We inspect overhead ground wires for power companies, and today that means a linesman riding the wire.
We want a self-propelled trolley that runs along one wire and films it, for our own crews.

1. It runs on a single wire of 10 to 18 mm diameter, one span of up to 300 m per placing. It need not pass fittings.
2. One pass films the wire's surface all the way round, also in low sun.
3. It carries our camcorder: up to 1.5 kg, 310 mm long, with a 1/4-20 UNC tripod socket 5.5 mm deep, a 5 mm locating-pin hole 14 mm from it, its own battery and tape, and a 3.5 mm microphone jack.
4. It climbs and descends 30 degrees, holds there when stopped, and makes at least 0.2 m/s.
5. It runs two hours on a charge, at 12 V like our trucks. Crews change the battery on site.
6. Radio commands are forward, stop and reverse. It stops by itself if the signal is lost, and before it hits the fitting at the far end.
7. We must be able to place any picture along the span to within 1 m.
8. Ready to run, it weighs no more than 16 kg. It is hoisted by one point, good for 250 N, and goes onto a wire that has no free end.
9. Packed, it fits in 1,000 x 350 x 1,100 mm (length, width, height).
10. It works outdoors. A shower must not strand it.
11. We need ten a year, the first with a crew this season. Our own workshop repairs them with ordinary tools.

The maker is a general engineering shop with machining, sheet work, welding, woodwork, printing and wiring, and has the usual outside foundries, moulders, platers, spring makers and electronics assemblers.

---

**What the slope asks**

I size for 16.5 kg, or 162 N. On 30 degrees the pull is 162 x sin 30 = 81 N, and 162 x cos 30 = 140 N presses on the wire. Rubber on dry metal gives a friction of about 0.6, so a round groove grips with 84 N, which is no reserve. A V groove of 70 degrees wedges the wire and multiplies the grip by 1/sin 35 = 1.74, to 147 N. The same V centres any wire from 10 to 18 mm. Its mouth is 44 mm wide and the wheel 50 mm; at 60 mm the two wheels would weigh 0.23 kg more and grip no better.

One driven wheel with half the weight would grip with only 73 N. So both wheels are driven, 360 mm apart.

**Two worm gearmotors**

A 14 mm wire touches the V 33 mm from the axle. At 68 rpm that gives 0.235 m/s; a 10 mm wire gives 0.22. An 18 mm wire touches at 35 mm, so the climb takes 81 x 0.035 / 2 = 1.4 N m a wheel. A 12 V wiper-type gearmotor gives 2 N m rated and 8 N m peak. Its single-start 62:1 worm holds the trolley without a brake, and relays short the motor at rest.

Putting the wheel on the gearbox shaft would hang the trolley from the gearbox bush. Instead, each wheel has its own 12 mm stainless shaft in two ball bearings, and the motor only turns it. With all 162 N on one wheel, the shaft sees 3.4 N m, or 26 N/mm2 at the keyway.

**Getting onto a wire with no end**

Two bearings need support on both sides of the wheel, yet the wire must get in. Each hanger therefore goes over its wheel and down the far side, and stops 6 mm or more above the wire. The far side stays open below. The crew hooks on the front wheel first, nose down. A hard jolt could lift the trolley off again, so the crew then screws a keeper into each hanger by hand: a star knob whose M8 stud runs under the wire in a 12 mm sleeve. It passes 4 mm below the wheel, where not even a 10 mm wire gets through. With all 162 N on one keeper, 34 mm from the hanger, the stud sees 5.5 N m, or about 210 N/mm2.

The hanger cranks back so that its foot lies under the wire. A welded hanger would be built up from many pieces, and would still need its bearing seats bored afterwards. A sand casting in A356 gives arm, crank, yoke and pads in one piece, and suits twenty a year. It asks for 4 mm walls, 1 degree of draft and 3 to 4 mm of stock on milled faces. Both seats are bored in one set-up.

**Keeping the weight below the wire**

The camcorder must stand high to see the wire, so the battery hangs low. The moments are 4.7 kg x 313 mm below the wire against 1.5 kg x 440 mm above it. The battery hangs through a window in a 30 mm plywood deck, in a welded aluminium cradle. It sits 28 mm toward the far side, against the motors on the near side.

Beside the window the deck keeps strips of 16 and 10 mm. The battery's 46 N at mid-span, most of it on the thinner strip, bends that to about 2 N/mm2, even without the cradle's help.

**Seeing all round with one camcorder**

Three cameras would mean three tapes to match, and a second pass breaks need 2. One camcorder looks down from 273 mm above the wire at mid-tilt, and two glass mirrors form a V below it. Each mirror lies 40 degrees from level and sees the wire from about 15 degrees below its side. Every frame is meant to hold the top and both lower sides. The very bottom appears in both mirrors, but at cos 75 = a quarter of its true width. Steeper mirrors would look even less from below; much flatter ones would bring the image in behind the wire.

Mast, brace and stay are stock angle and tube. The camera plate tilts 15 degrees each way on a bronze sleeve, locked by a star knob, so the bolt that holds the frame together is never slackened.

Against low sun, two cloth shades swing forward beside the view and back for packing. Each weighs on its hinge with about 0.4 N m. Disc springs press nylon washers with 500 N, which at a friction of 0.15 on two faces of 7.8 mm mean radius holds 1.2 N m.

**Knowing the place**

Driven wheels slip, so they cannot measure. A free wheel under the wire is pulled up by two springs on a hinged arm. Its groove has a root of 13 mm radius, wider than any of the wires, so it always rolls at 30 mm. A magnetic encoder gives 200 pulses a turn, one per 0.94 mm. The count goes to the microphone jack as tones every 0.5 m, so the tape itself holds the place.

The same wheel guards the drive: if it gives too few pulses while the motors run, both are shut off.

**Stopping**

A photoelectric sensor with 300 mm range looks along the wire. It sees about 135 mm past the foremost part, the shade rods, which is half a second at full speed. It conducts while the way is clear, so a broken lead also stops the forward run. Loss of signal drops the relays. There is no sensor at the rear: the run back ends at the stored start count, and creeps over its last stretch.

**Making ten a year**

Angles and bars are sawn and drilled in jigs, and most flat pieces are laser cut. Shafts, spools and spacers are turned. Treads are pressed and cured on their spools; the drive treads also key through holes in the flanges. The controller housing is sintered nylon, which needs no tool for its seven socket holes, and is painted to close its pores. Motors, battery, sensor, encoder, bearings and connectors are bought.

**Leads, assembly and service**

The controller sits under the deck with sealed sockets in its side walls. Four leads pass the deck in one 18 mm grommet and climb the channel of the front hanger. The rear motor's lead and the aerial's go round the deck's far side. Leads are drawn through first and get their plugs after.

Cradle and hangers go on the deck first, then battery, wheels, measuring arm, mirrors, motors, upper frame, shades, controller and camcorder. For a battery change, two insulating toes are slackened and swung aside, so no clamp bolt comes loose near the posts.

**Check against the brief**

1. Wire 10 to 18 mm: met. An 18 mm wire clears the mirrors by 10 mm.
2. All round in one pass: the view reaches all round, with the bottom foreshortened to a quarter. Whether the camcorder frames and focuses it at this distance is to be tested, as is low sun. If it can't, it needs a wide-angle or close-up lens.
3. Camcorder: met. The screw stands out 4.5 mm into a 5.5 mm socket.
4. Slope: met dry at a friction of 0.6, 147 N of grip against 81 N. Wet, it needs a friction of 0.33, and counts as missed until a test shows that; holding under vibration is to be tested too. With less it slides downhill, wheels locked; unless the test shows a reserve, the V must be narrower. At a friction of 0.6 a V under 62 degrees clings to a dry wire, so it must be tried there too. Speed: met, 0.22 m/s on the thinnest wire, and still 0.21 at the 11.8 V at which it turns back.
5. Two hours: a steady 25 degree climb takes an estimated 4.1 A, so 8.2 Ah of the roughly 9.8 that the 14 Ah battery gives at that rate. To be tested at that current. On a steady 30 degrees the motors alone take 9.6 Ah, which leaves no reserve; if the buyer needs that, the battery must be larger. Change on site: provided, off the wire, but with little room under the measuring wheel; to be tried.
6. Radio and loss of signal: provided; a hand transmitter that matches the receiver isn't in the model yet; it must be bought and packed with each trolley, and its reach over 300 m tested. Stopping distance at the far fitting: to be tested.
7. Within 1 m: over 300 m this needs the rolling radius true to 0.1 mm, so each trolley is calibrated. But the 20 mm of rubber under the groove grows by about 20 x 0.00022 x 30 = 0.13 mm over 30 degrees of warming, or 1.3 m in the span. So the measuring wheel needs a larger hub with thinner rubber, or a calibration at the day's temperature. To be tested.
8. Mass: missed. The parts add up to 16.0 kg, and the leads and the camcorder's rain cover bring an estimated 0.5 kg more; the first trolley is to be weighed. Milling out solid parts won't do, as the shades' block and bar weigh only 0.23 kg together. So lighter hangers, a lighter deck and a lighter measuring unit have to be worked out, 0.5 kg in all, and their strength checked again. The battery stays: it is the ballast, and at 4.1 A it gives well under its 14 Ah. Lifting: to be proof-loaded; at 250 N the eye bends the top rail's 3 mm sole 25 mm from its upright, an estimated 60 N/mm2 over 70 mm of rail. Hooking on in mid-span: provided, to be tried with a crew, as are the keepers, whose knobs must not shake loose.
9. Packed size: met, about 870 x 295 x 990 mm at the camera's worst tilt.
10. Shower: missed as long as wet grip is unproven; the rest is to be tested. The controller's plugs, the sensor and the encoder are sealed, and so is the battery's fuse plug, since an open holder could cut the power in a shower. The camcorder itself is not sealed, so a rain cover of coated cloth, open at the lens, is to be bought with each trolley; the model doesn't show it yet.
11. Ten a year, ordinary tools: met for the frame, which is bolted. The first delivery hangs on castings and tread moulds, is not yet planned, and counts as missed until it is. Both need dates now; if those miss the season, the shop must weld the first two hangers and turn the moulds itself.

Weight and wet grip also hold up the release: the model that follows has neither the lighter parts nor a narrower V.

Three weak spots stay open. The buyer must say whether a bottom view at a quarter of its width will do; if not, the mirrors must lie flatter and lower. The keepers are loose parts in the crew's hands, and each needs a lanyard, which the model lacks. The run back trusts a count, so it must be tested before release, and needs a rear sensor if it overruns its start.

design.py (build123d, millimetres) builds the pieces and their assembly, and ends with product, the parts list, where each made piece names the folder of its shop programs. Part 1 of 4:

FILE: design.py
"""Self-propelled trolley that films an overhead wire from above and, in two mirrors, from below."""

import math
from typing import NamedTuple

from build123d import *


# ---------------------------------------------------------------- sizes
# X runs along the wire toward the mirrors; the wire lies at y = 0.
WIRE_D, WIRE_L, WIRE_Z = 14, 1800, 395
WHEELBASE = 360
FRONT_X, REAR_X = WHEELBASE / 2, -WHEELBASE / 2
PITCH = {3: 0.5, 4: 0.7, 5: 0.8, 6: 1, 8: 1.25, 10: 1.5}
CLEAR = {3: 3.4, 4: 4.5, 5: 5.5, 6: 6.6, 10: 11}
TAPPING_CLEAR, TAPPING_PILOT = 3.8, 2.5  # for 3.5 screws in wood
TIGHT, EASY = 0.02, 0.1  # taken off the reamed hole that a dowel is pressed into, and added to the one that it slides into
PRESS, RUNNING, LEAD_IN = 0.04, 0.06, 0.5  # added to a turned spigot; taken off a turned journal; chamfer of a seat
WASHER_T = 1.6
RELIEF_D = {6: 4.5, 8: 6.2}  # behind a turned thread

# Leads, by their outside; the first two are thin-wall vehicle cable
SUPPLY_LEAD, SUPPLY_CORE = 7.5, 3  # 2 x 2.5 mm2, 29 A
MOTOR_LEAD, MOTOR_CORE = 6.5, 2.4  # 3 x 1.5 mm2, 21 A
SENSOR_LEAD, TONE_LEAD, COUNTER_LEAD, AERIAL_LEAD = 6, 5, 3, 2.5  # 3 x 0.75, 2 x 0.5 and 4 x 0.14 mm2, and 50 ohm coaxial


class Clip(NamedTuple):
    """A P-clip; the sizes left out are those of a nylon one for M4."""

    d: float
    wide: float = 10
    band: float = 1.2
    legs: float = 2.4  # both together
    hole: float = 4.4
    reach: float = 8  # from the bore to the screw


DECK_CLIP, SMALL_CLIP, MAST_CLIP, HOOD_CLIP = Clip(10), Clip(3), Clip(TONE_LEAD), Clip(12)
COUPLER_CLIP, SENSOR_CLIP = Clip(15, 12, 1.4, 2.8, 5.3), Clip(SENSOR_LEAD, 12, 2.3, 1.6, 6.4, 10)

# Deck
DECK_L, DECK_W, DECK_T, DECK_Z = 420, 208, 30, 135
DECK_R, DECK_EDGE = 8, 2
DECK_UNDER = DECK_Z - DECK_T
WINDOW_Y, WINDOW_R, WINDOW_PLAY = (-88, 94), 4.5, 0.5
CABLE_HOLE, CABLE_HOLE_D, CABLE_WAY, BUNDLE_D = (125, -9), 22, 18, 16  # the four leads that go through make this bundle
DECK_POCKETS = ((57, 159, -92, 92), (-162, -134, -94, -32), (-158, -134, 2, 42))  # in the underside
DECK_POCKET_R, DECK_SKIN = 7, 10
DECK_CLIPS = ((47, 86, -90), (-135, 56, 0), (163, 94, 0))  # x and y of the screw, and turn
WOOD_INSERT, INSERT_CORE, INSERT_THREAD, INSERT_PILOT, INSERT_KEY = (5, 12), 7.1, (10, 3), 7.5, (5, 3.5)

# Battery, hung through the deck in a welded cradle; it sits to the far side and balances the motors
BATTERY_X, BATTERY_Y, BATTERY_Z = -45, 28, 3
CASE_L, CASE_W, CASE_H, LID_H, LID_RIM = 146, 116, 145, 13, 3
CELL_PITCH, CAP_Y, POST_X, POST_Y, POST_H = 24, -8, 62, 22, 18
BAND_H, BAND_T, BAND_R, BAND_GAP, BAND_PLAY = 30, 3, 6, 1, 1
BAND_L, BAND_W = CASE_L + 2 * (BAND_PLAY + BAND_T), CASE_W + 2 * (BAND_PLAY + BAND_T)
BAND_Z = BATTERY_Z + CASE_H - BAND_PLAY - BAND_H / 2  # the lid's rim stays clear of the band
STRAP_X, STRAP_W, STRAP_T, STRAP_R, STRAP_H, STIRRUP_Y = 46, 15, 3, 6, 130, 20  # the battery stands on strap and stirrup
CLEAT_ANGLE, CLEAT_L, CLEAT_Y, CLEAT_HOLE = (20, 30), 20, 43, 14
CRADLE_BOLT_X = BAND_L / 2 + CLEAT_HOLE
CLAMP_X, CLAMP_W, CLAMP_T, CLAMP_PAD_L = (-8, 27), 14, 6, 10  # two insulating toes, each from its bolt onto one end of the lid
SEAL_T, SEAL_GAP = 3, 2  # foam is squeezed by a third, under the toes as under the controller's lid
CLAMP_SPACER = (CLEAR[5], CLAMP_W, BATTERY_Z + CASE_H + LID_H + SEAL_GAP - DECK_Z)

# Wheels
WHEEL_D, ROOT_D = 112, 60  # the wire lies on the root circle
AXLE_Z = WIRE_Z + (WIRE_D + ROOT_D) / 2


class Wheel(NamedTuple):
    width: float
    mouth: float
    flange_d: float
    flange_t: float
    hub_d: float
    bore: float
    seat: float  # radius of the circle that the flanks touch
    root: float  # radius at the bottom of the groove


DRIVE = Wheel(width=50, mouth=44, flange_d=100, flange_t=2.5, hub_d=24, bore=12, seat=WIRE_D / 2, root=4)  # a V of 70 degrees wedges wire of 10 to 18
IDLER = Wheel(width=40, mouth=31, flange_d=109, flange_t=2.5, hub_d=20, bore=8, seat=13, root=13)  # it rolls on its root, whatever the wire, and so does a snow ring
KEY_HOLE_D, KEY_HOLE_R, KEY_HOLES = 6, 38, 4
KEY_W, KEY_L, KEY_SUNK, KEYWAY_TO = 4, 20, 2.5, 7.8  # DIN 6885

# Hanger; heights are from its foot
ARM_W, ARM_H, ARM_WALL, DRAFT, CAST_R, CAST_STOCK = 50, 374, 4, 1, 3, 3
UPPER_Y, LOWER_Y, FAR_Y = (-54, -33), (-11, 12), (41, 49)
KNEE_Z, HOOD_T = (100, 153), 10
FOOT_Y, FOOT_T, TOE_H, GUSSET_H, FOOT_BOLTS = 83, 6, 10, 30, (-68, -33, 33, 68)
AXLE_H = AXLE_Z - DECK_Z
FAR_LEG_Z = AXLE_H - 22
MOTOR_Y, EAR_X, EAR_Z, PAD_D, BOSS_D = -56, 8, 48, 18, 44
NEAR_BEARING, NEAR_SEAT_Y, SHOULDER_D = (17, 30, 7), -36, 26  # 6903, located between a shoulder and a circlip
CIRCLIP_T, CIRCLIP_GROOVE, CIRCLIP_B, CIRCLIP_LUG, CIRCLIP_GAP, CIRCLIP_HOLE = 1.2, (31.4, 1.3), 3, 4.8, 5.5, 2  # DIN 472
FAR_BEARING, BEARING_Y = (12, 24, 6), 42  # 6901, free to slide in its H7 seat
LUG_X, LUG_H, LUG_Y, LUG_D, LUG_BACK_Y, LUG_BACK_D = 13, 41, -13, 18, 14, 13
SPIGOT_D, LUG_BORE_DEEP = 10, 8
FOOT_DOWEL, FOOT_DOWEL_X, FOOT_DOWEL_Y, DECK_DOWEL_D = (5, 16), 14, 10, 5.1
SEAT_DOWEL, SEAT_DOWEL_AT = (4, 10), (15, 14)
TIE_X, TIE_H, TIE_HOLE_D, TIE_LOOP, TIE_BAND = 11, 61, 4, (13.5, 23.4), (1.2, 2.5)
HARNESS_X, HARNESS_H, HARNESS_LOOP = -5, 166, (19.5, 23.4)  # the tie of the four leads on the front hanger
HOOD_CLIP_AT, LEG_CLIP_AT, SENSOR_CLIP_TURN = (6, -8), (18, 331), 25
SEAT_Y, SEAT_H, SEAT_L, SEAT_RAMP, SEAT_BOLT_X = -32, 201, 46, 8, 10
RAIL_BOLT_X, RAIL_BOLT_Y, TRAY_BOLT_Y = 13, 19, -27
ANCHOR_Y, ANCHOR_H, ANCHOR_PAD_D, ANCHOR_PAD_Y = -38, (368, 349), 34, -44
TOP_Z = DECK_Z + ARM_H

# Keeper: a star knob that is screwed into the hanger by hand, with its stud and sleeve under the wire
KEEPER_X, KEEPER_H, KEEPER_Y, KEEPER_SPOT_D, KEEPER_PAD_D, KEEPER_PAD_Y = -6, 231, -34, 14, 16, -46
KEEPER_SLEEVE, KEEPER_KNOB = (8.2, 12, 70), (40, 26, (18, 13), (8, 80))  # the knob's width, height, hub and stud

# Wheel shaft
SHAFT_D, SHAFT_SLIP, SHAFT_HEAD, SHAFT_HEAD_L, SHAFT_THREAD_L = 12, 0.02, 19, 12, 17
SOCKET_D, SOCKET_DEEP, SLOT_W, SLOT_L = 10, 17.5, 3.1, 11.5  # they take the motor's shaft and its key
SPACER_D, SPACER_BORE, SPACER_L = 15.5, 12.1, BEARING_Y - DRIVE.width / 2
BEARING_SPACER, COLLAR = (17.1, 20, -NEAR_SEAT_Y - DRIVE.width / 2), (8.1, SPACER_D, 4)
SHAFT_HEAD_Y, SHAFT_STEP_Y = NEAR_SEAT_Y - NEAR_BEARING[2], -DRIVE.width / 2 - 0.5
SHAFT_END_Y = BEARING_Y + FAR_BEARING[2] - 0.5

# Worm gearmotor of the wiper kind; y is from its mounting face
WORM_X, WORM_Y, RATIO, EAR_T, COVER_Y = -30, -44, 62, 5, -57
OUTPUT_D, OUTPUT_L, OUTPUT_KEY, OUTPUT_KEY_Y, OUTPUT_KEY_SUNK = 10, 16, (3, 10), 6.5, 1.8  # h7 shaft with a DIN 6885 key
CAN_SIZE, CAN_TOP, CAN_H = (50, 48), -46, 60
GASKET, OUTPUT_BUSH, OUTPUT_SEAL, ARMATURE_BUSH = (53, 59, 0.5), (10.05, 14, 14), (9.3, 14, 3), (8.06, 12, 4)
GASKET_FREE, OUTPUT_BUSH_Y, OUTPUT_SEAL_Y, ARMATURE_BUSH_Z = 0.6, -37, -8, (1 - CAN_H, 63)

# Upper frame
WALL = 3
RAIL_ANGLE, MAST_ANGLE, REAR_ANGLE, FRONT_ANGLE, BAR = (40, 30), (30, 20), (30, 30), (25, 25), 16
RAIL_Y, RAIL_X = 49, (-232, FRONT_X + ARM_W / 2)
TRAY_Y, TRAY_END_X = -60, -48
TRAY_BAR_X, REST_BOLT_X = TRAY_END_X - BAR / 2, -219
EYE_X, EYE_Y = -18, 21
RAIL_TIE_X, RAIL_TIE_H = (60, 155), 9
LOOP_TIE_X, LOOP_TIE_Y = (15, 50), 17  # under the top rail
RAIL_WAY, RAIL_GROMMET, REST_WAY, REST_GROMMET = (0, 37), (10, 7), (-217, -5), (6, 3)  # place, and hole and bore
COIL_X, COIL_H, COIL_SLOPE, COIL_D, COIL_L, COIL_TIES_AT = -171, 20.5, 8.5, 11, 74, (15, 41)  # the aerial's coil lies against the top rail
MAST_X, MAST_Y, MAST_Z, MAST_H = RAIL_X[1], RAIL_Y - WALL, TOP_Z + WALL, 217
TILT_X, TILT_Z, RAIL_BOLT_Z = FRONT_X + EAR_X, 717, TOP_Z + 17
BRACE_ANGLE, BRACE_OVER, BRACE_UNDER, BRACE_WASHER = 42, 24, 9, (6.4, 12, WASHER_T)
BRACE_Y = RAIL_Y + 2 * WASHER_T
MAST_CLIP_X, MAST_CLIP_Z = 186, 625
BRACE_SPAN = (TILT_Z - RAIL_BOLT_Z) / math.sin(math.radians(BRACE_ANGLE))
BRACE_FOOT_X = TILT_X - BRACE_SPAN * math.cos(math.radians(BRACE_ANGLE))
GUSSET_Y, GUSSET_OUT_Y, GUSSET_Z, GUSSET_LOW_Z = 35, -8, 637, 588
TUBE_D, TUBE_WALL, TUBE_R, FLAT_L, EYE_END = 12, 1.5, 30, 24, 10
STAY_Y, STAY_Z, STAY_KNEE = MOTOR_Y - EAR_T - TUBE_WALL, AXLE_Z + EAR_Z, 42
STAY_RISE, STAY_RUN = TILT_Z - STAY_Z, MAST_Y - WALL - TUBE_D / 2 - STAY_Y

# Shades; along and above are measured on the brace, from its top bolt
SHADE_ALONG, SHADE_ABOVE, SHADE_Y, SHADE_DROOP = -138, 31, 91, 20.5
BLOCK_T, BLOCK_BOLTS, BLOCK_ENDS, BLOCK_CREST, BLOCK_RELIEF = 12, (-198, -152), (-210, -126), (-190, 38), 5
ROD_EYE, ROD_EYE_END = 10, 12
# The rod turns on a pin, between two nylon washers. A locknut sets four disc springs to half their travel: 500 N, which holds 1.1 N m or more against the shade's 0.4.
HINGE_D, HINGE_FLANGE_T, HINGE_STUD, HINGE_THREAD_L, HINGE_FLATS = 20, 2, 13, 12, 8
FRICTION_WASHER, KEYED_T, KEYED_PLAY = (10.5, HINGE_D, 2), 3, 0.2
DISC, DISC_FREE, DISC_TRAVEL, DISCS = (10.2, HINGE_D, 0.8), 1.35, 0.55, 4  # DIN 2093 B
DISC_SET = DISC_FREE - DISC_TRAVEL / 2
# along the pin, from the end of the bar
FRICTION_Z = (HINGE_FLANGE_T, HINGE_FLANGE_T + FRICTION_WASHER[2] + 2 * TUBE_WALL)
DISC_Z = FRICTION_Z[1] + FRICTION_WASHER[2] + KEYED_T
KEYED_Z = (DISC_Z - KEYED_T, DISC_Z + DISCS * DISC_SET)
FLATS_Z = (KEYED_Z[0] - 1, KEYED_Z[1] + KEYED_T / 2)  # the nut never meets the shoulder: it can take up 1 mm of wear
SHADE_BAR_L = 2 * (SHADE_Y - TUBE_WALL - FRICTION_WASHER[2] - HINGE_FLANGE_T)
ROD_L, HOOP_X, HOOP_H, HOOP_LEAN = 432, (211, 424), 239, 9
HOOP_D, HOOP_R, HOOP_KINK, HOOP_SCREW, HOOP_TAP = 6, 12, 18, 3, 9
HOOP_TAIL = math.sqrt((TUBE_D / 2 - TUBE_WALL) ** 2 - (HOOP_D / 2) ** 2)  # its legs stand on the inside of the tube
CLOTH_T, CLOTH_PLAY, SEAM_W, HEM_CORNER, HEM_FOOT, SLEEVE_IN = 1, 0.1, 18, 15, 26, 8
KINK_R, SEAM_KINK, SLEEVE_KINK, SEAM_SHORT = 2, 50, 30, 20
REAR_REST_X, REAR_REST_L, REAR_NOTCH = -236, 226, (16, 9.5)
FRONT_REST_Z, FRONT_REST_L, FRONT_NOTCH = 624, 210, (14, 14)

# Camcorder; its origin is the front of the lens hood
LENS_X, LENS_Z, CAMERA_LEAN = 323, 668, 7
TRIPOD, TRIPOD_PIN, TRIPOD_D = (-12, 135), (-12, 149), 6.35  # 1/4-20 UNC with video pin
TRIPOD_OUT, TRIPOD_DEEP = 4.5, 5.5  # ISO 1222: how far the screw stands out, and the least depth of the socket
PLATE_T, PLATE_EYE_R, PLATE_TAIL, PLATE_HEAD_R, PAD_T, TETHER_AT = 6, 14, 16, 25, 2, 105
TILT_PLAY, PLATE_STEP_AT = 0.4, 25  # the plate's end is milled to thickness where it turns between mast and brace
PLATE_END_T = BRACE_Y - MAST_Y - TILT_PLAY
CAMERA_BASE_Y, TRIPOD_SCREW_L = BRACE_Y - PLATE_T - PAD_T, PLATE_T + PAD_T + TRIPOD_OUT
TILT_RANGE, TILT_EYE, TILT_SPIGOT, STOP_R, STOP_D, STOP_L, STOP_SLOT = 15, 10, 8, 16, 4, 10, 4.5
KNOB_R, KNOB_D, KNOB_H, KNOB_HUB, KNOB_STUD, KNOB_SLOT, KNOB_SPACER = 20, 25, 16, (12, 8), (5, 20), 5.5, (5.3, 12, 11.3)

# Measuring wheel; its box has x toward the hinge
SWING_X, SWING_Z = FRONT_X - LUG_X, DECK_Z + LUG_H
IDLER_X, IDLER_Z, LINK_Z = 2, WIRE_Z - (WIRE_D + ROOT_D) / 2, 7
SWING_L = math.sqrt((SWING_X - IDLER_X) ** 2 + (IDLER_Z - SWING_Z) ** 2 - LINK_Z**2)
SWING_ANGLE = math.degrees(math.atan2(IDLER_Z - SWING_Z, SWING_X - IDLER_X) + math.atan2(LINK_Z, SWING_L))
BOX_X, BOX_W, BOX_Y, BOX_R, BOX_LID_T, BOX_FLOOR = (-58, 72), 52, (-42, -22), 6, 3, 3
BOX_POCKETS, POCKET_R = ((-46, -16, -21, 11), (15, 42, -21, 21), (30, 60, -21, -4)), 5.5
BOX_BEARING, BOX_LIP_D, AXLE_SPACER = (8, 22, 7), 18, (8.1, 12, 4)  # 608
BOX_STACK = 2 * BOX_BEARING[2] + AXLE_SPACER[2]
END_FLOAT = 0.2  # left to the outer rings of its bearings
BOX_LIP = BOX_Y[1] - BOX_Y[0] - BOX_STACK - END_FLOAT
BOX_SCREWS = [(x, z) for x in (BOX_X[0] + 6, BOX_X[1] - 6) for z in (-20, 20)]
BOX_ANCHORS, BOX_LEAD_Z, BOX_LEAD_D, ENCODER_SCREWS, LID_EDGE = (-44, -27), -12.5, 8, (-20, 24), 2
OUTLET_X, OUTLET_D, OUTLET_HOLE = 18, 4, 4.2  # the encoder is potted; its lead leaves through the lid in a moulded sleeve
DRAIN_X, DRAIN_D = (-19, 57), 4  # at the low corner of each hollow
ARM_UP, ARM_DOWN = 7, 32  # from its place on the wire to its two stops
BUFFER_X, BUFFER_D, BUFFER_H, BUFFER_PLATE, BUFFER_STUD, STOP_RING, FINGER_FROM, FINGER_R = 57, 20, 20, 2, (6, 10), (12, 8), 14, 4.5
BOX_END_WALL = BOX_X[1] - BOX_POCKETS[-1][1]
LINK_D, LINK_Y, LINK_END, LINK_PIN_X, LINK_FLAT_L, LINK_TAIL, LINK_EYE = 14, -32, 48, 58, 53, 29, 10
LINK_WALL, LINK_CRANK, LINK_KNEES, LINK_R, LINK_TIE_X, PIN_D = 2.5, 14, (90, 170), 42, 180, 4
LINK_FLAT_Y = LINK_Y + LINK_CRANK + LINK_WALL
AXLE_D, AXLE_HEAD, AXLE_HEAD_L, AXLE_FLATS, AXLE_THREAD_L, MAGNET = 7.99, 12, 7, 10, 13, (2, 6, 3)
SLEEVE_D, SLEEVE_BORE, SLEEVE_PLAY = 16, 6.1, 0.4
SPRING_D, SPRING_WIRE, SPRING_COILS, SPRING_FREE = 13, 1.1, 72, 101  # 0.12 N/mm: 20 N on the wire, under 50 N by hand at the lower stop
ANCHOR_RING, ANCHOR_EYE, ANCHOR_OUT = 8, 4, 7

# Mirror unit
MIRROR_ARM_X, MIRROR_ARM_H, MIRROR_ARM_T, MIRROR_ARM_NOSE = (FRONT_X - 22, 470), 42, 4, 37
MIRROR_ARM_Z, MIRROR_TAIL_H = DECK_Z + SEAT_H, 27
BIG_SCREWS_X, SMALL_SCREWS_X = (224, 429), (357, 373)
SHELF_X, SHELF_Z, SHELF_T, SHELF_FAR_Y, SHELF_DROP = (346, 440), 358, 2, 32, 32
VERTEX_Z, MIRROR_TILT, GLASS_T, BOARD_T = 366, 40, 2, 4
BOARD_R, BOARD_FOOT, GLASS_SHORT = 9, 2, (5, 12)
FAR_BOARD, NEAR_BOARD = (280, 480, 92), (347, 472, 102)  # from x, to x, width
WEDGE_X, WEDGE_L, WEDGE_Y, WEDGE_SCREW = 414, 120, (6, 38), (-48, 14, 16)
BRACKET_X, BRACKET_Z, BRACKET_T, BRACKET_TOP_W, BRACKET_R = (266, 346), (340, 385), 2, 18, 9
BRACKET_SCREWS, SENSOR_SCREWS = ((305, 348), (333, 348)), (276, 304)
SENSOR_X, SENSOR_Y, SENSOR_SIZE = 286, -27, (58, 22, 32)
SENSOR_SCREW_Y, SENSOR_SEAM, GLAND_AT, GLAND_L = -21, (27, 0.5), (-5, 15), 11

# Controller under the deck
CONTROL_AT, CONTROL_SIZE, CONTROL_R, CONTROL_WALL, CONTROL_ROOF = (108, 39, 75), (100, 66, 49), 5, 2.5, 2  # it opens downward, at z = 0
RIM_OUT, RIM_H, CONTROL_LID_T = 1.5, 2, 2
LID_BOSS_AT, LID_BOSS_D, LID_BOSS_H, HEAT_INSERT = (45, 39), 9, 5, (4, 5)
CONTROL_EAR, CONTROL_EAR_OUT, CONTROL_EAR_Y = (17, 12, 3), 11.5, (-24, 12)
PCB_SIZE, PCB_T, PCB_HOLES, PCB_SCREW_D, PCB_BOSS = (92, 58), 1.6, (42, 25), 3.2, (7.5, 5)
PORT_Z, SWITCH_X, SWITCH_D, PORT_PLAY = 13, -30, 12, 0.3
RECEIVER_AT = (23, 26)
PADS = {"J1": (19, -21), "SW1": (26.5, -21), "J2": (-5.5, -16.5), "J3": (-5.5, 16.5), "J4": (42.5, -11.6), "J5": (42.5, 12), "J6": (33, 19), "J8": (42.5, -2.6)}
SUPPLY_WIRE, MOTOR_WIRE = (3, 7.2), (2.15, 6)  # hole and pitch of their pads


class Connector(NamedTuple):
    """A sealed round socket that is put through the wall from inside, and the plug that screws onto its nose."""

    thread: float
    pitch: float
    nose: float
    nut: float  # across its flats
    plug_d: float
    plug_l: float


HEAVY, MEDIUM, LIGHT, COAXIAL = Connector(17, 1, 11, 21, 24.5, 56), Connector(13, 1, 10, 16, 19, 49), Connector(8, 1, 9, 11, 12.5, 42), Connector(6.35, 0.706, 9, 8, 9, 22)
# by their pads on the board: place along the wall, which wall, and size
PORTS = {"J1": (8, -1, HEAVY), "J2": (35, -1, MEDIUM), "J4": (-18.5, -1, MEDIUM), "J8": (-39, -1, LIGHT),
         "J3": (13, 1, MEDIUM), "J5": (34, 1, LIGHT), "J6": (-7, 1, COAXIAL)}

X, Y, Z = Vector(1, 0, 0), Vector(0, 1, 0), Vector(0, 0, 1)
LOW = (Align.CENTER, Align.CENTER, Align.MIN)
HIGH = (Align.CENTER, Align.CENTER, Align.MAX)


# ---------------------------------------------------------------- features that many pieces use
class Drilled(NamedTuple):
    """A hole from "at" along "way". tap: depth of thread; sink: countersink diameter."""

    at: tuple
    way: Vector
    d: float
    depth: float
    tap: float = 0
    sink: float = 0
    reamed: bool = False


def sin(degrees):
    return math.sin(math.radians(degrees))


def cos(degrees):
    return math.cos(math.radians(degrees))


def toward(at, way):
    """The place of a round part at a point, with its axis along a direction."""
    return Location(Plane(origin=at, z_dir=way))


def side_view(y):
    """The plane at y that has X and Z as its axes; it extrudes toward -Y."""
    return Plane.XZ.offset(-y)


def drill(holes):
    for hole in holes:
        with Locations(toward(hole.at, hole.way)):
            if hole.tap:
                Cylinder(hole.d / 2, hole.tap, align=LOW, mode=Mode.SUBTRACT)
            Cylinder((hole.d - PITCH[hole.d] if hole.tap else hole.d) / 2, hole.depth, align=LOW, mode=Mode.SUBTRACT)
            if hole.sink:
                Cone(hole.sink / 2, hole.d / 2, (hole.sink - hole.d) / 2, align=LOW, mode=Mode.SUBTRACT)


def outline(corners):
    """A polygon from (u, v) or (u, v, corner radius)."""
    points = [c[:2] for c in corners]
    turning = sum(a[0] * b[1] - a[1] * b[0] for a, b in zip(points, points[1:] + points[:1]))
    with BuildSketch(mode=Mode.PRIVATE) as shape:
        Polygon(*(points if turning > 0 else points[::-1]), align=None)
        for corner in corners:
            if len(corner) > 2:
                fillet(shape.vertices().sort_by_distance((*corner[:2], 0))[0], corner[2])
    return shape.sketch


def oblong(u0, u1, v0, v1, r=0):
    return outline([(u, v, r) if r else (u, v) for u, v in ((u0, v0), (u1, v0), (u1, v1), (u0, v1))])


def round_y(x, z, d, y0, y1, mode=Mode.ADD):
    with Locations(toward((x, y0, z), Y)):
        Cylinder(d / 2, y1 - y0, align=LOW, mode=mode)


def lead_in(at, way, d, size=LEAD_IN):
    with Locations(toward(at, way)):
        Cone(d / 2 + size, d / 2, size, align=LOW, mode=Mode.SUBTRACT)


def turned(corners, axis=Axis.Z, mode=Mode.ADD):
    """Revolves (radius, place along the axis) about Z or Y."""
    revolve((Plane.XZ if axis == Axis.Z else Plane.XY) * outline(corners), axis, mode=mode)


def angle_bar(legs, length):
    """Stock angle along X with its heel on the axis."""
    wide, high = legs
    extrude(Plane.YZ * outline([(0, 0), (wide, 0), (wide, WALL), (WALL, WALL), (WALL, high), (0, high)]), length, dir=X)


def tube_end(plane, d, wall, flat, flush=0):
    """A tube's end pressed shut, from the plane's origin along its normal; thin along its x."""
    with BuildSketch(plane, mode=Mode.PRIVATE) as shut:
        with Locations((flush * (d / 2 - wall), 0)):
            SlotOverall(math.pi * (d - wall) / 2 + wall, 2 * wall, rotation=90)
    extrude(shut.sketch, flat, dir=plane.z_dir)
    start, full = Pos(plane.z_dir * flat), plane.offset(flat + 1.2 * d)
    loft([start * shut.sketch.face(), full * Face(Wire.make_circle(d / 2))])
    with BuildSketch(plane, mode=Mode.PRIVATE) as slit:
        with Locations((flush * (d / 2 - wall), 0)):
            Ellipse(0.05, math.pi * (d - wall) / 4 - wall / 2)
    loft([start * slit.sketch.face(), full * Face(Wire.make_circle(d / 2 - wall))], mode=Mode.SUBTRACT)


def tube_ring(plane, d, wall):
    with BuildSketch(plane, mode=Mode.PRIVATE) as ring:
        Circle(d / 2)
        Circle(d / 2 - wall, mode=Mode.SUBTRACT)
    return ring.sketch


# ---------------------------------------------------------------- deck and battery cradle
WINDOW_HALF = BAND_L / 2 + WALL + WINDOW_PLAY
WINDOW = (BATTERY_X - WINDOW_HALF, BATTERY_X + WINDOW_HALF, *WINDOW_Y, WINDOW_R)
DECK_BOLTS = [(x, y) for x in (REAR_X, FRONT_X) for y in FOOT_BOLTS]
FOOT_DOWELS = [(u * FOOT_DOWEL_X, FOOT_DOWEL_Y) for u in (-1, 1)]
DECK_DOWELS = [(x + u, y) for x in (REAR_X, FRONT_X) for u, y in FOOT_DOWELS]
CRADLE_BOLTS = [(BATTERY_X + u * CRADLE_BOLT_X, BATTERY_Y + v * CLEAT_Y) for v in (-1, 1) for u in (-1, 1)]
CLAMP_BOLTS = CRADLE_BOLTS[2:]  # the far holes go through, and take an insert from each side
CONTROL_SCREWS = [(u * (CONTROL_SIZE[0] / 2 + CONTROL_EAR_OUT), y) for u in (-1, 1) for y in CONTROL_EAR_Y]
DECK_PILOTS = [Drilled((CONTROL_AT[0] + x, CONTROL_AT[1] + y, 0), Z, TAPPING_PILOT, 15) for x, y in CONTROL_SCREWS]
DECK_PILOTS += [Drilled((*at, 0), Z, INSERT_PILOT, DECK_T if at in CLAMP_BOLTS else WOOD_INSERT[1] + 3) for at in CRADLE_BOLTS]
DECK_PILOTS += [Drilled((x, y, DECK_T), -Z, TAPPING_PILOT, 13) for x, y, _ in DECK_CLIPS]
DOWEL_DEEP = FOOT_DOWEL[1] / 2 + 1


def make_deck():
    with BuildPart() as deck:
        with BuildSketch():
            RectangleRounded(DECK_L, DECK_W, DECK_R)
        extrude(amount=DECK_T)
        fillet(deck.edges().group_by(Axis.Z)[-1], DECK_EDGE)
        extrude(oblong(*WINDOW), DECK_T, mode=Mode.SUBTRACT)
        for pocket in DECK_POCKETS:
            extrude(oblong(*pocket, DECK_POCKET_R), DECK_T - DECK_SKIN, mode=Mode.SUBTRACT)
        drill(Drilled((x, y, 0), Z, CLEAR[6], DECK_T) for x, y in DECK_BOLTS)
        drill(Drilled((x, y, DECK_T), -Z, DECK_DOWEL_D, DOWEL_DEEP) for x, y in DECK_DOWELS)
        drill([Drilled((*CABLE_HOLE, 0), Z, CABLE_HOLE_D, DECK_T)])
        drill(DECK_PILOTS)
    return deck.part


def make_battery_band():
    with BuildPart() as band:
        with BuildSketch():
            RectangleRounded(BAND_L, BAND_W, BAND_R + BAND_T / 2)
            RectangleRounded(BAND_L - 2 * BAND_T, BAND_W - 2 * BAND_T, BAND_R - BAND_T / 2, mode=Mode.SUBTRACT)
            with Locations((0, BAND_W / 2)):
                Rectangle(BAND_GAP, 4 * BAND_T, mode=Mode.SUBTRACT)
        extrude(amount=BAND_H / 2, both=True)
    return band.part


STRAP_BENDS = (STRAP_R - STRAP_T / 2, STRAP_R + STRAP_T / 2)


def make_battery_strap():
    inside, outside, (tight, wide) = BAND_W / 2, BAND_W / 2 + STRAP_T, STRAP_BENDS
    with BuildPart() as strap:
        section = outline([(-outside, STRAP_H), (-outside, -STRAP_T, wide), (outside, -STRAP_T, wide), (outside, STRAP_H),
                           (inside, STRAP_H), (inside, 0, tight), (-inside, 0, tight), (-inside, STRAP_H)])
        extrude(Plane.YZ * section, STRAP_W / 2, both=True)
    return strap.part


def make_battery_stirrup():
    inside, outside, end, (tight, wide) = -BAND_L / 2, -BAND_L / 2 - STRAP_T, STRAP_X - STRAP_W / 2, STRAP_BENDS
    with BuildPart() as stirrup:
        section = outline([(outside, STRAP_H), (outside, -STRAP_T, wide), (end, -STRAP_T), (end, 0), (inside, 0, tight), (inside, STRAP_H)])
        extrude(Plane.XZ * section, STRAP_W / 2, both=True)
    return stirrup.part


CLEAT_HOLES = [Drilled((CLEAT_L / 2, CLEAT_HOLE, 0), Z, CLEAR[5], WALL)]


def make_cradle_cleat():
    with BuildPart() as cleat:
        angle_bar(CLEAT_ANGLE, CLEAT_L)
        drill(CLEAT_HOLES)
    return cleat.part


CLAMP_HOLES = [Drilled((0, 0, CLAMP_T / 2), -Z, CLEAR[5], CLAMP_T)]


def make_battery_clamp():
    with BuildPart() as clamp:
        extrude(oblong(*CLAMP_X, -CLAMP_W / 2, CLAMP_W / 2), CLAMP_T / 2, both=True)
        drill(CLAMP_HOLES)
    return clamp.part


def clamp_pad_blank():
    return oblong(CLAMP_X[1] - CLAMP_PAD_L, CLAMP_X[1], -CLAMP_W / 2, CLAMP_W / 2, 2)


def make_clamp_pad():
    with BuildPart() as pad:
        extrude(clamp_pad_blank(), SEAL_T)
    return pad.part


def make_clamp_spacer():
    with BuildPart() as spacer:
        turned(spacer_section(*CLAMP_SPACER))
    return spacer.part


# ---------------------------------------------------------------- hanger
EARS = [(EAR_X, AXLE_H + v * EAR_Z) for v in (-1, 1)]
HANGER_FRONT_HOLES = [Drilled((x, MOTOR_Y, z), Y, 6, UPPER_Y[1] - MOTOR_Y, tap=UPPER_Y[1] - MOTOR_Y) for x, z in EARS]
HANGER_FRONT_HOLES += [Drilled((u * LUG_X, LUG_Y, LUG_H), Y, CLEAR[6], LUG_BACK_Y - LUG_Y) for u in (-1, 1)]
HANGER_JIG_HOLES = [Drilled((u * SEAT_BOLT_X, SEAT_Y, SEAT_H), -Y, CLEAR[5], 8) for u in (-1, 1)]
HANGER_JIG_HOLES += [Drilled((0, y, 0), Z, CLEAR[6], FOOT_T + 1) for y in FOOT_BOLTS]
HANGER_JIG_HOLES += [Drilled((u * RAIL_BOLT_X, y, ARM_H), -Z, 6, HOOD_T + 1, tap=HOOD_T + 1) for u in (-1, 1) for y in (RAIL_BOLT_Y, TRAY_BOLT_Y)]
HANGER_JIG_HOLES += [Drilled((-ARM_W / 2, ANCHOR_Y, z), X, 4, 11, tap=9) for z in ANCHOR_H]
HANGER_JIG_HOLES += [Drilled((KEEPER_X, KEEPER_Y, KEEPER_H), -Y, 8, KEEPER_Y - KEEPER_PAD_Y, tap=KEEPER_Y - KEEPER_PAD_Y)]
SEAT_DOWELS = [(u * SEAT_DOWEL_AT[0], u * SEAT_DOWEL_AT[1]) for u in (-1, 1)]
HANGER_JIG_HOLES += [Drilled((x, y, 0), Z, FOOT_DOWEL[0] - TIGHT, DOWEL_DEEP, reamed=True) for x, y in FOOT_DOWELS]
HANGER_JIG_HOLES += [Drilled((x, SEAT_Y, SEAT_H + z), -Y, SEAT_DOWEL[0] - TIGHT, 8, reamed=True) for x, z in SEAT_DOWELS]
# Cable ties go through the web and round one rib: low down, in the crank, and by a bolt hole of the seat.
CRANK = Vector(0, UPPER_Y[1] - LOWER_Y[1], KNEE_Z[1] - KNEE_Z[0]).normalized()
TIE_SPOTS = [(Vector(TIE_X, LOWER_Y[1], TIE_H), Z), (Vector(TIE_X, (LOWER_Y[1] + UPPER_Y[1]) / 2, sum(KNEE_Z) / 2 + 4), CRANK), (Vector(TIE_X, SEAT_Y, SEAT_H), Z)]
HANGER_JIG_HOLES += [Drilled(tuple(at), X.cross(along), TIE_HOLE_D, 8) for at, along in TIE_SPOTS[:2]]
# Front hanger: a tie round the other rib, and a clip on the hood. Rear hanger: a clip on the drafted face of the far leg
HARNESS_SPOT = Plane((HARNESS_X, UPPER_Y[1], HARNESS_H), -X, -Z)
LEG_SPOT = Plane((LEG_CLIP_AT[0], FAR_Y[1] - LEG_CLIP_AT[0] * sin(DRAFT) / cos(DRAFT), LEG_CLIP_AT[1]), Z, (sin(DRAFT), cos(DRAFT), 0))
HANGER_JIG_HOLES += [Drilled(tuple(HARNESS_SPOT.origin), -Y, TIE_HOLE_D, 8), Drilled((*HOOD_CLIP_AT, ARM_H), -Z, 4, HOOD_T + 1, tap=HOOD_T + 1),
                     Drilled(tuple(LEG_SPOT.origin), -LEG_SPOT.z_dir, 5, FAR_Y[1] - FAR_Y[0], tap=FAR_Y[1] - FAR_Y[0])]


def hanger_outline(stock):
    (rib, back), (low_rib, low_back), (far_in, far_out) = UPPER_Y, LOWER_Y, FAR_Y
    top, sole, hood = ARM_H + 1 + stock, -1 - stock, ARM_H - HOOD_T
    return outline([(-FOOT_Y, sole), (FOOT_Y, sole), (FOOT_Y, TOE_H, 2), (low_back, GUSSET_H, 14), (low_back, KNEE_Z[0] + 4, 36), (back, KNEE_Z[1] + 4, 18),
                    (back, hood, CAST_R), (far_in, hood, CAST_R), (far_in, FAR_LEG_Z, CAST_R), (far_out, FAR_LEG_Z, CAST_R), (far_out, top), (rib, top),
                    (rib, KNEE_Z[1] - 3, 36), (low_rib, KNEE_Z[0] - 2, 18), (low_rib, GUSSET_H, 14), (-FOOT_Y, TOE_H, 2)])


def drafted(shape, half):
    """An outline in Y and Z drawn out to both sides of the parting at x = 0, with draft."""
    with BuildPart(mode=Mode.PRIVATE) as solid:
        extrude(Plane.YZ * shape, half, dir=X)
        draft([f for f in solid.faces() if abs(f.normal_at().X) < 0.5], Plane.YZ, DRAFT)
        mirror(about=Plane.YZ)
    return solid.part


def boss(x, z, d, face, floor):
    """A round pad from a web's floor out to its face, blended at the root; it ends in the ribs."""
    r, high = d / 2, floor - face
    with BuildPart(mode=Mode.PRIVATE) as pad:
        turned([(0, -1), (r + 2.5, -1), (r + 2.5, -0.1), (r, 0.2, 2), (r, high), (0, high)])
        with Locations((-x, 0, 0)):
            Box(ARM_W - 2, 2 * d, 4 * high, mode=Mode.INTERSECT)
    add(Location(Plane((x, floor, z), X, -Y)) * pad.part)


def hanger_blank(stock):
    """The casting, with this much stock on the faces that are milled."""
    web, low_web, inside = UPPER_Y[1] - ARM_WALL, LOWER_Y[1] - ARM_WALL, ARM_W / 2 - ARM_WALL
    beyond = FOOT_Y + 20
    channel = outline([(-beyond, FOOT_T), (low_web, FOOT_T, 8), (low_web, KNEE_Z[0] + 2, 32), (web, KNEE_Z[1] + 2, 22), (web, ARM_H + 20), (-beyond, ARM_H + 20)])
    heel = outline([(beyond, FOOT_T), (LOWER_Y[1] + 1, FOOT_T, 8), (LOWER_Y[1] + 1, 2 * GUSSET_H), (beyond, 2 * GUSSET_H)])
    with BuildPart() as blank:
        add(drafted(hanger_outline(stock), ARM_W / 2))
        for pocket in (channel, heel):
            with BuildPart(mode=Mode.SUBTRACT) as hollow:
                extrude(Plane.YZ * pocket, inside, both=True)
                fillet([e for e in hollow.edges() if abs(e.center().X) > inside - 1], CAST_R)
        boss(0, AXLE_H, BOSS_D, MOTOR_Y - stock, web)
        for x, z in EARS:
            boss(x, z, PAD_D, MOTOR_Y - stock, web)
        for u in (-1, 1):
            boss(u * LUG_X, LUG_H, LUG_D, LUG_Y - stock, low_web)
            round_y(u * LUG_X, LUG_H, LUG_BACK_D, low_web + 1, LUG_BACK_Y)
        boss(-ARM_W / 2, sum(ANCHOR_H) / 2, ANCHOR_PAD_D, ANCHOR_PAD_Y, web)  # for the spring anchors
        boss(KEEPER_X, KEEPER_H, KEEPER_PAD_D, KEEPER_PAD_Y, web)  # for the keeper
        with BuildSketch(Plane((-inside, ANCHOR_PAD_Y, min(ANCHOR_H) - 6))):
            add(outline([(-1, 1), (3, 1), (3, 0), (0, 0, 2.5), (0, -3), (-1, -3)]))
        extrude(amount=max(ANCHOR_H) - min(ANCHOR_H) + 12)
        # seat of the mirror arm
        low, high, sunk, proud = SEAT_H - SEAT_L / 2, SEAT_H + SEAT_L / 2, UPPER_Y[1] - 0.5, SEAT_Y + CAST_STOCK + 0.5
        add(drafted(outline([(web + 2, low - SEAT_RAMP), (sunk, low - SEAT_RAMP), (proud, low), (proud, high), (sunk, high + SEAT_RAMP), (web + 2, high + SEAT_RAMP)]), ARM_W / 2))
        if not stock:
            for y0, y1, z0, z1 in ((-beyond, beyond, -9, 0), (-beyond, beyond, ARM_H, ARM_H + 9), (SEAT_Y, 0, low - SEAT_RAMP, high + SEAT_RAMP)):
                extrude(Plane.YZ * oblong(y0, y1, z0, z1), ARM_W, both=True, mode=Mode.SUBTRACT)
    return blank.part


def make_hanger():
    with BuildPart() as hanger:
        add(hanger_blank(0))
        round_y(0, AXLE_H, FAR_BEARING[1], MOTOR_Y, FAR_Y[1], Mode.SUBTRACT)
        round_y(0, AXLE_H, SHOULDER_D, MOTOR_Y, UPPER_Y[1], Mode.SUBTRACT)
        round_y(0, AXLE_H, NEAR_BEARING[1], MOTOR_Y, NEAR_SEAT_Y, Mode.SUBTRACT)
        round_y(0, AXLE_H, CIRCLIP_GROOVE[0], SHAFT_HEAD_Y - CIRCLIP_GROOVE[1], SHAFT_HEAD_Y, Mode.SUBTRACT)
        lead_in((0, MOTOR_Y, AXLE_H), Y, NEAR_BEARING[1])
        lead_in((0, FAR_Y[1], AXLE_H), -Y, FAR_BEARING[1], 2 * LEAD_IN)
        round_y(KEEPER_X, KEEPER_H, KEEPER_SPOT_D, KEEPER_Y, SEAT_Y + 1, Mode.SUBTRACT)
        for u in (-1, 1):
            round_y(u * LUG_X, LUG_H, SPIGOT_D, LUG_Y, LUG_Y + LUG_BORE_DEEP, Mode.SUBTRACT)
            lead_in((u * LUG_X, LUG_Y, LUG_H), Y, SPIGOT_D)
        drill(HANGER_FRONT_HOLES + HANGER_JIG_HOLES)
    return hanger.part


# ---------------------------------------------------------------- wheels, shafts and spacers
KEY_HOLE_SPOTS = [(KEY_HOLE_R * cos(a), KEY_HOLE_R * sin(a)) for a in (45 + 360 * k / KEY_HOLES for k in range(KEY_HOLES))]


def spool_section(wheel, bore):
    half, web, rim, hub = wheel.width / 2, wheel.width / 2 - wheel.flange_t, wheel.flange_d / 2, wheel.hub_d / 2
    return [(bore / 2, -half), (rim, -half), (rim, -web), (hub, -web), (hub, web), (rim, web), (rim, half), (bore / 2, half)]


def spool(wheel):
    turned(spool_section(wheel, wheel.bore))
    for v in (-1, 1):
        lead_in((0, 0, v * wheel.width / 2), Z * -v, wheel.bore)


def tread(wheel):
    """Rubber between the flanges, with straight flanks that open from a round root to the rim."""
    half, rim, mouth, seat = wheel.width / 2, WHEEL_D / 2, wheel.mouth / 2, ROOT_D / 2 + wheel.seat
    flank = math.atan2(mouth, rim - seat) - math.asin(wheel.seat / math.hypot(mouth, rim - seat))
    point = seat - wheel.seat / math.sin(flank)
    inner = spool_section(wheel, 0)[1:-1]
    turned([(rim, -half, 1), (rim, half, 1), *inner[::-1]])
    turned([(rim, -mouth), (point, 0, wheel.root), (rim, mouth)], mode=Mode.SUBTRACT)


def make_drive_spool():
    with BuildPart() as part:
        spool(DRIVE)
        extrude(oblong(0, KEYWAY_TO, -KEY_W / 2, KEY_W / 2), DRIVE.width / 2, both=True, mode=Mode.SUBTRACT)
        with Locations(*KEY_HOLE_SPOTS):
            Cylinder(KEY_HOLE_D / 2, DRIVE.width, mode=Mode.SUBTRACT)
    return part.part


def make_drive_tread():
    with BuildPart() as part:
        tread(DRIVE)
        with Locations(*[(x, y, v * (DRIVE.width - DRIVE.flange_t) / 2) for x, y in KEY_HOLE_SPOTS for v in (-1, 1)]):
            Cylinder(KEY_HOLE_D / 2, DRIVE.flange_t)
    return part.part


def make_measuring_spool():
    with BuildPart() as part:
        spool(IDLER)
    return part.part


def make_measuring_tread():
    with BuildPart() as part:
        tread(IDLER)
    return part.part


def threaded_end(shoulder, length, d=8):
    """A threaded end behind a shoulder, with its relief and lead-in."""
    r, relief = d / 2, RELIEF_D[d] / 2
    return [(relief, shoulder), (relief, shoulder + 2), (r, shoulder + 2), (r, shoulder + length - 1), (r - 1, shoulder + length), (0, shoulder + length)]


def make_wheel_shaft():
    head, journal, seat, slip = SHAFT_HEAD / 2, NEAR_BEARING[0] / 2, SHAFT_D / 2, SHAFT_SLIP / 2
    start, socket = SHAFT_HEAD_Y - SHAFT_HEAD_L, SOCKET_D / 2
    with BuildPart() as shaft:
        turned([(0, start + SOCKET_DEEP + 0.6 * socket), (socket, start + SOCKET_DEEP), (socket, start + LEAD_IN), (socket + LEAD_IN, start), (head, start),
                (head, SHAFT_HEAD_Y), (journal, SHAFT_HEAD_Y), (journal, NEAR_SEAT_Y), (journal - slip, NEAR_SEAT_Y + 1), (journal - slip, SHAFT_STEP_Y - LEAD_IN),
                (journal - slip - LEAD_IN, SHAFT_STEP_Y), (seat - slip, SHAFT_STEP_Y), (seat - slip, SHAFT_END_Y - LEAD_IN), (seat - slip - LEAD_IN, SHAFT_END_Y),
                *threaded_end(SHAFT_END_Y, SHAFT_THREAD_L)])
        with BuildSketch(Plane.YZ):
            with Locations((0, start)):
                SlotOverall(2 * SLOT_L, SLOT_W, rotation=90)  # open through the wall, for the motor's key
        extrude(amount=head, mode=Mode.SUBTRACT)
        with BuildSketch(Plane.YZ.offset(seat - KEY_SUNK)):
            SlotOverall(KEY_L, KEY_W, rotation=90)
        extrude(amount=KEY_W, mode=Mode.SUBTRACT)
    return shaft.part


def spacer_section(bore, d, length):
    return [(bore / 2, 0), (d / 2, 0), (d / 2, length), (bore / 2, length)]


def make_wheel_spacer():
    with BuildPart() as spacer:
        turned(spacer_section(SPACER_BORE, SPACER_D, SPACER_L))
    return spacer.part


def make_bearing_spacer():
    with BuildPart() as spacer:
        turned(spacer_section(*BEARING_SPACER))
    return spacer.part


def make_shaft_collar():
    with BuildPart() as collar:
        turned(spacer_section(*COLLAR))
    return collar.part


def make_keeper_sleeve():
    with BuildPart() as sleeve:
        turned(spacer_section(*KEEPER_SLEEVE))
    return sleeve.part


def make_axle_spacer():
    with BuildPart() as spacer:
        turned(spacer_section(*AXLE_SPACER))
    return spacer.part


AXLE_START_Y, AXLE_END_Y = BOX_Y[0] - AXLE_HEAD_L, IDLER.width / 2 - 0.5


def make_measuring_axle():
    head = AXLE_HEAD / 2
    with BuildPart() as axle:
        turned([(0, AXLE_START_Y), (head, AXLE_START_Y), (head, BOX_Y[0]), (AXLE_D / 2, BOX_Y[0]), (AXLE_D / 2, AXLE_END_Y),
                *threaded_end(AXLE_END_Y, AXLE_THREAD_L)])
        with Locations((0, 0, AXLE_START_Y)):
            Cylinder(MAGNET[1] / 2 + 0.05, MAGNET[2] - 1, align=LOW, mode=Mode.SUBTRACT)
        with Locations(*[(0, v * (AXLE_FLATS / 2 + 1), AXLE_START_Y) for v in (-1, 1)]):
            Box(AXLE_HEAD, 2, AXLE_HEAD_L - 2, align=LOW, mode=Mode.SUBTRACT)
    return axle.part


# ---------------------------------------------------------------- measuring unit
BOX_HOLES = [Drilled((x, BOX_Y[0], z), Y, 3, 11, tap=8) for x, z in BOX_SCREWS]
BOX_PIN_HOLE = Drilled((LINK_PIN_X, BOX_Y[0], LINK_Z), Y, PIN_D, BOX_Y[1] - BOX_Y[0])
BOX_JIG_HOLES = [Drilled((BOX_X[1], LINK_Y, LINK_Z), -X, LINK_D + 0.1, BOX_X[1] - LINK_END), Drilled((BOX_X[1], LINK_Y, BOX_LEAD_Z), -X, BOX_LEAD_D, BOX_END_WALL + 2)]
BOX_JIG_HOLES += [Drilled((x, LINK_Y, BOX_W / 2), -Z, 4, 11, tap=9) for x in BOX_ANCHORS]

BOX_JIG_HOLES += [Drilled((BUFFER_X, LINK_Y, BOX_W / 2), -Z, BUFFER_STUD[0], BOX_W / 2 - LINK_Z - 5, tap=BOX_W / 2 - LINK_Z - 5)]
BOX_JIG_HOLES += [Drilled((x, LINK_Y, -BOX_W / 2), Z, DRAIN_D, 10) for x in DRAIN_X]


def box_outline():
    return oblong(*BOX_X, -BOX_W / 2, BOX_W / 2, BOX_R)


def make_counter_box():
    with BuildPart() as box:
        extrude(side_view(BOX_Y[1]) * box_outline(), BOX_Y[1] - BOX_Y[0])
        for pocket in BOX_POCKETS:
            extrude(side_view(BOX_Y[1] - BOX_FLOOR) * oblong(*pocket, POCKET_R), BOX_Y[1] - BOX_Y[0], mode=Mode.SUBTRACT)
        round_y(0, 0, BOX_BEARING[1], BOX_Y[0], BOX_Y[1] - BOX_LIP, Mode.SUBTRACT)
        round_y(0, 0, BOX_LIP_D, *BOX_Y, Mode.SUBTRACT)
        drill([*BOX_HOLES, BOX_PIN_HOLE, *BOX_JIG_HOLES])
    return box.part


LID_HOLES = [Drilled((x, 0, 0), Z, 3, BOX_LID_T, tap=BOX_LID_T) for x in ENCODER_SCREWS]


def lid_blank():
    with BuildSketch() as blank:
        add(box_outline())
        Circle(BOX_LIP_D / 2, mode=Mode.SUBTRACT)
        with Locations(*BOX_SCREWS):
            Circle(CLEAR[3] / 2, mode=Mode.SUBTRACT)
        with Locations((OUTLET_X, 0)):
            Circle(OUTLET_HOLE / 2, mode=Mode.SUBTRACT)
    return blank.sketch


def make_counter_lid():
    with BuildPart() as lid:
        extrude(lid_blank(), BOX_LID_T)
        fillet(lid.faces().sort_by(Axis.Z)[-1].outer_wire().edges(), LID_EDGE)
        drill(LID_HOLES)
    return lid.part


LINK_HOLES = [Drilled((SWING_L, LINK_CRANK + LINK_WALL, 0), -Y, LINK_EYE, 2 * LINK_WALL, reamed=True), Drilled((LINK_PIN_X, LINK_D / 2, 0), -Y, PIN_D, LINK_D)]
LINK_PATH = [(LINK_END, 0), (LINK_KNEES[0], 0), (LINK_KNEES[1], LINK_CRANK), (SWING_L + LINK_TAIL, LINK_CRANK)]
FINGER_TOP = 2 * LUG_X * sin(SWING_ANGLE - ARM_DOWN) - STOP_RING[0] / 2  # the tail meets the ring in the second lug


def make_swing_arm():
    with BuildPart() as arm:
        with BuildLine() as path:
            FilletPolyline(*LINK_PATH[:3], (LINK_PATH[3][0] - LINK_FLAT_L - 1.2 * LINK_D, LINK_CRANK), radius=LINK_R)
        sweep(tube_ring(Plane.YZ.offset(LINK_END), LINK_D, LINK_WALL), path.line)
        tube_end(Plane(LINK_PATH[3], Y, -X), LINK_D, LINK_WALL, LINK_FLAT_L)
        notch = oblong(SWING_L + FINGER_FROM, SWING_L + 2 * LINK_TAIL, FINGER_TOP, 2 * LINK_D, FINGER_R)
        extrude(side_view(2 * LINK_CRANK) * notch, 2 * LINK_CRANK, mode=Mode.SUBTRACT)
        drill(LINK_HOLES)
    return arm.part


class Sleeve(NamedTuple):
    """A flanged journal that is pressed in by its spigot and that an M6 bolt clamps solid, so that a lever turns on it and not on the thread."""

    flange_d: float
    flange_l: float
    d: float
    length: float
    spigot: float = 0


PIVOT = Sleeve(SLEEVE_D, LUG_Y - LINK_FLAT_Y, LINK_EYE - RUNNING, 2 * LINK_WALL + SLEEVE_PLAY, LUG_BORE_DEEP - 0.5)
# These two are plain steps, pressed in by the thinner end.
TILT_PIVOT = Sleeve(TILT_EYE - RUNNING, BRACE_Y - MAST_Y, TILT_SPIGOT + PRESS, WALL - 0.2)
ARM_STOP = Sleeve(*STOP_RING, SPIGOT_D + PRESS, PIVOT.spigot)


def flanged_sleeve(size):
    bore, r, end, back = SLEEVE_BORE / 2, size.d / 2, size.flange_l + size.length, (SPIGOT_D + PRESS) / 2
    spigot = [(bore, -size.spigot), (back - 0.3, -size.spigot), (back, 0.3 - size.spigot), (back, 0)] if size.spigot else [(bore, 0)]
    with BuildPart() as sleeve:
        turned([*spigot, (size.flange_d / 2, 0), (size.flange_d / 2, size.flange_l), (r, size.flange_l), (r, end - 0.3), (r - 0.3, end), (bore, end)])
    return sleeve.part


def make_tilt_sleeve():
    return flanged_sleeve(TILT_PIVOT)


def make_stop_ring():
    return flanged_sleeve(ARM_STOP)


def make_pivot_sleeve():
    return flanged_sleeve(PIVOT)


SWING = Location((IDLER_X, 0, IDLER_Z), (0, SWING_ANGLE, 0))
BUFFER = SWING * Pos(BUFFER_X, LINK_Y, BOX_W / 2)
BUFFER_RAISED = Location((SWING_X, 0, SWING_Z), (0, ARM_UP, 0)) * Pos(-SWING_X, 0, -SWING_Z) * BUFFER * Pos(0, 0, BUFFER_H)
LOWER_ANCHORS = [SWING * Pos(x, LINK_Y, BOX_W / 2) for x in BOX_ANCHORS]
UPPER_ANCHORS = [Location((FRONT_X - ARM_W / 2, ANCHOR_Y, DECK_Z + z), (0, -90, 0)) for z in ANCHOR_H]
SPRING_EYES = [[(anchor * Pos(0, 0, ANCHOR_OUT)).position for anchor in pair] for pair in zip(LOWER_ANCHORS, UPPER_ANCHORS)]
SPRING_L = [round((b - a).length - ANCHOR_EYE + SPRING_WIRE + 0.3, 1) for a, b in SPRING_EYES]
SPRING_ENDS = [[(a + b) / 2 + (b - a).normalized() * (v * length / 2) for v in (-1, 1)] for (a, b), length in zip(SPRING_EYES, SPRING_L)]


def coil(length):
    with BuildPart() as spring:
        turned(spacer_section(SPRING_D - 2 * SPRING_WIRE, SPRING_D, length))
    return spring.part


def make_upper_spring():
    return coil(SPRING_L[0])


def make_lower_spring():
    return coil(SPRING_L[1])


# ---------------------------------------------------------------- upper frame
def in_sole(x, y, size):
    return Drilled((x, y, 0), Z, CLEAR[size], WALL)


def in_upright(x, z, size):
    return Drilled((x, 0, z), Y, CLEAR[size], WALL)


def tie_holes(tie, d):
    """The two holes of the top rail for a tie round something of this diameter."""
    spot = Plane(TOP_RAIL.inverse() * tie)
    return [Drilled(tuple(spot.from_local_coords((v * (d + TIE_BAND[0]) / 2, d / 2 + WALL, 0))), -spot.y_dir, TIE_HOLE_D, WALL) for v in (-1, 1)]


TOP_RAIL = Location((RAIL_X[1], RAIL_Y, TOP_Z), (0, 0, 180))
RAIL_TIES = [Location(Plane((x, RAIL_Y - WALL - SENSOR_LEAD / 2, TOP_Z + RAIL_TIE_H), Z, -X)) for x in RAIL_TIE_X]
LOOP_TIES = [Location(Plane((x, LOOP_TIE_Y, TOP_Z - SENSOR_LEAD / 2), Y, X)) for x in LOOP_TIE_X]
COIL = Location((COIL_X, RAIL_Y - WALL - COIL_D / 2, TOP_Z + COIL_H), (0, 90 + COIL_SLOPE, 0))
COIL_TIES = [COIL * Pos(0, 0, along) for along in COIL_TIES_AT]
RAIL_BOLTS = [(x + u * RAIL_BOLT_X, RAIL_BOLT_Y) for x in (REAR_X, FRONT_X) for u in (-1, 1)]
TRAY_BOLTS = [(REAR_X + u * RAIL_BOLT_X, TRAY_BOLT_Y) for u in (-1, 1)]
CROSS_BOLT_Y = (TRAY_Y + RAIL_ANGLE[0] / 2, RAIL_Y - RAIL_ANGLE[0] / 2)
TOP_RAIL_L, TRAY_RAIL_L, TRAY_BAR_L = RAIL_X[1] - RAIL_X[0], TRAY_END_X - RAIL_X[0], RAIL_Y - TRAY_Y
TOP_RAIL_HOLES = [in_sole(RAIL_X[1] - x, RAIL_Y - y, 6) for x, y in RAIL_BOLTS] + [in_sole(RAIL_X[1] - EYE_X, RAIL_Y - EYE_Y, 10)]
TOP_RAIL_HOLES += [in_sole(RAIL_X[1] - x, RAIL_Y - CROSS_BOLT_Y[1], 5) for x in (REST_BOLT_X, TRAY_BAR_X)]
TOP_RAIL_HOLES += [in_upright(RAIL_X[1] - x, RAIL_BOLT_Z - TOP_Z, 6) for x in (TILT_X, BRACE_FOOT_X)]
TOP_RAIL_HOLES += [hole for ties, d in ((RAIL_TIES + LOOP_TIES, SENSOR_LEAD), (COIL_TIES, COIL_D)) for tie in ties for hole in tie_holes(tie, d)]
TOP_RAIL_HOLES += [Drilled((RAIL_X[1] - RAIL_WAY[0], RAIL_Y - RAIL_WAY[1], 0), Z, RAIL_GROMMET[0], WALL)]
TRAY_RAIL_HOLES = [in_sole(x - RAIL_X[0], y - TRAY_Y, 6) for x, y in TRAY_BOLTS]
TRAY_RAIL_HOLES += [in_sole(x - RAIL_X[0], CROSS_BOLT_Y[0] - TRAY_Y, 5) for x in (REST_BOLT_X, TRAY_BAR_X)]
TRAY_BAR_HOLES = [Drilled((y - TRAY_Y, 0, BAR / 2), -Z, 5, BAR, tap=BAR) for y in CROSS_BOLT_Y]
MAST_HOLES = [in_sole(z - MAST_Z, MAST_X - TILT_X, 6) for z in (RAIL_BOLT_Z, TILT_Z)]
MAST_HOLES += [in_sole(MAST_CLIP_Z - MAST_Z, MAST_X - MAST_CLIP_X, 4)]
MAST_HOLES += [in_upright(z - MAST_Z, MAST_Y - GUSSET_Y, 5) for z in (GUSSET_Z, GUSSET_LOW_Z)]
BRACE_L, BRACE_START, BRACE_HALF = BRACE_UNDER + BRACE_SPAN + BRACE_OVER, -BRACE_SPAN - BRACE_UNDER, MAST_ANGLE[0] / 2
BRACE_HOLES = [in_upright(BRACE_UNDER, BRACE_HALF, 6), Drilled((-BRACE_START, 0, BRACE_HALF), Y, TILT_SPIGOT, WALL, reamed=True)]
BRACE_HOLES += [in_sole(s - BRACE_START, WALL + BLOCK_T / 2, 5) for s in BLOCK_BOLTS]
REAR_REST_HOLES = [in_sole(REAR_REST_L / 2 - y, REST_BOLT_X - REAR_REST_X, 5) for y in CROSS_BOLT_Y]
REAR_REST_HOLES += [Drilled((REAR_REST_L / 2 - REST_WAY[1], REST_WAY[0] - REAR_REST_X, 0), Z, REST_GROMMET[0], WALL)]
FRONT_REST_HOLES = [in_upright(FRONT_REST_L / 2 - y, GUSSET_Z - FRONT_REST_Z, 5) for y in (GUSSET_Y, GUSSET_OUT_Y)]
BRACE = Location((TILT_X, 0, TILT_Z), (0, -BRACE_ANGLE, 0))
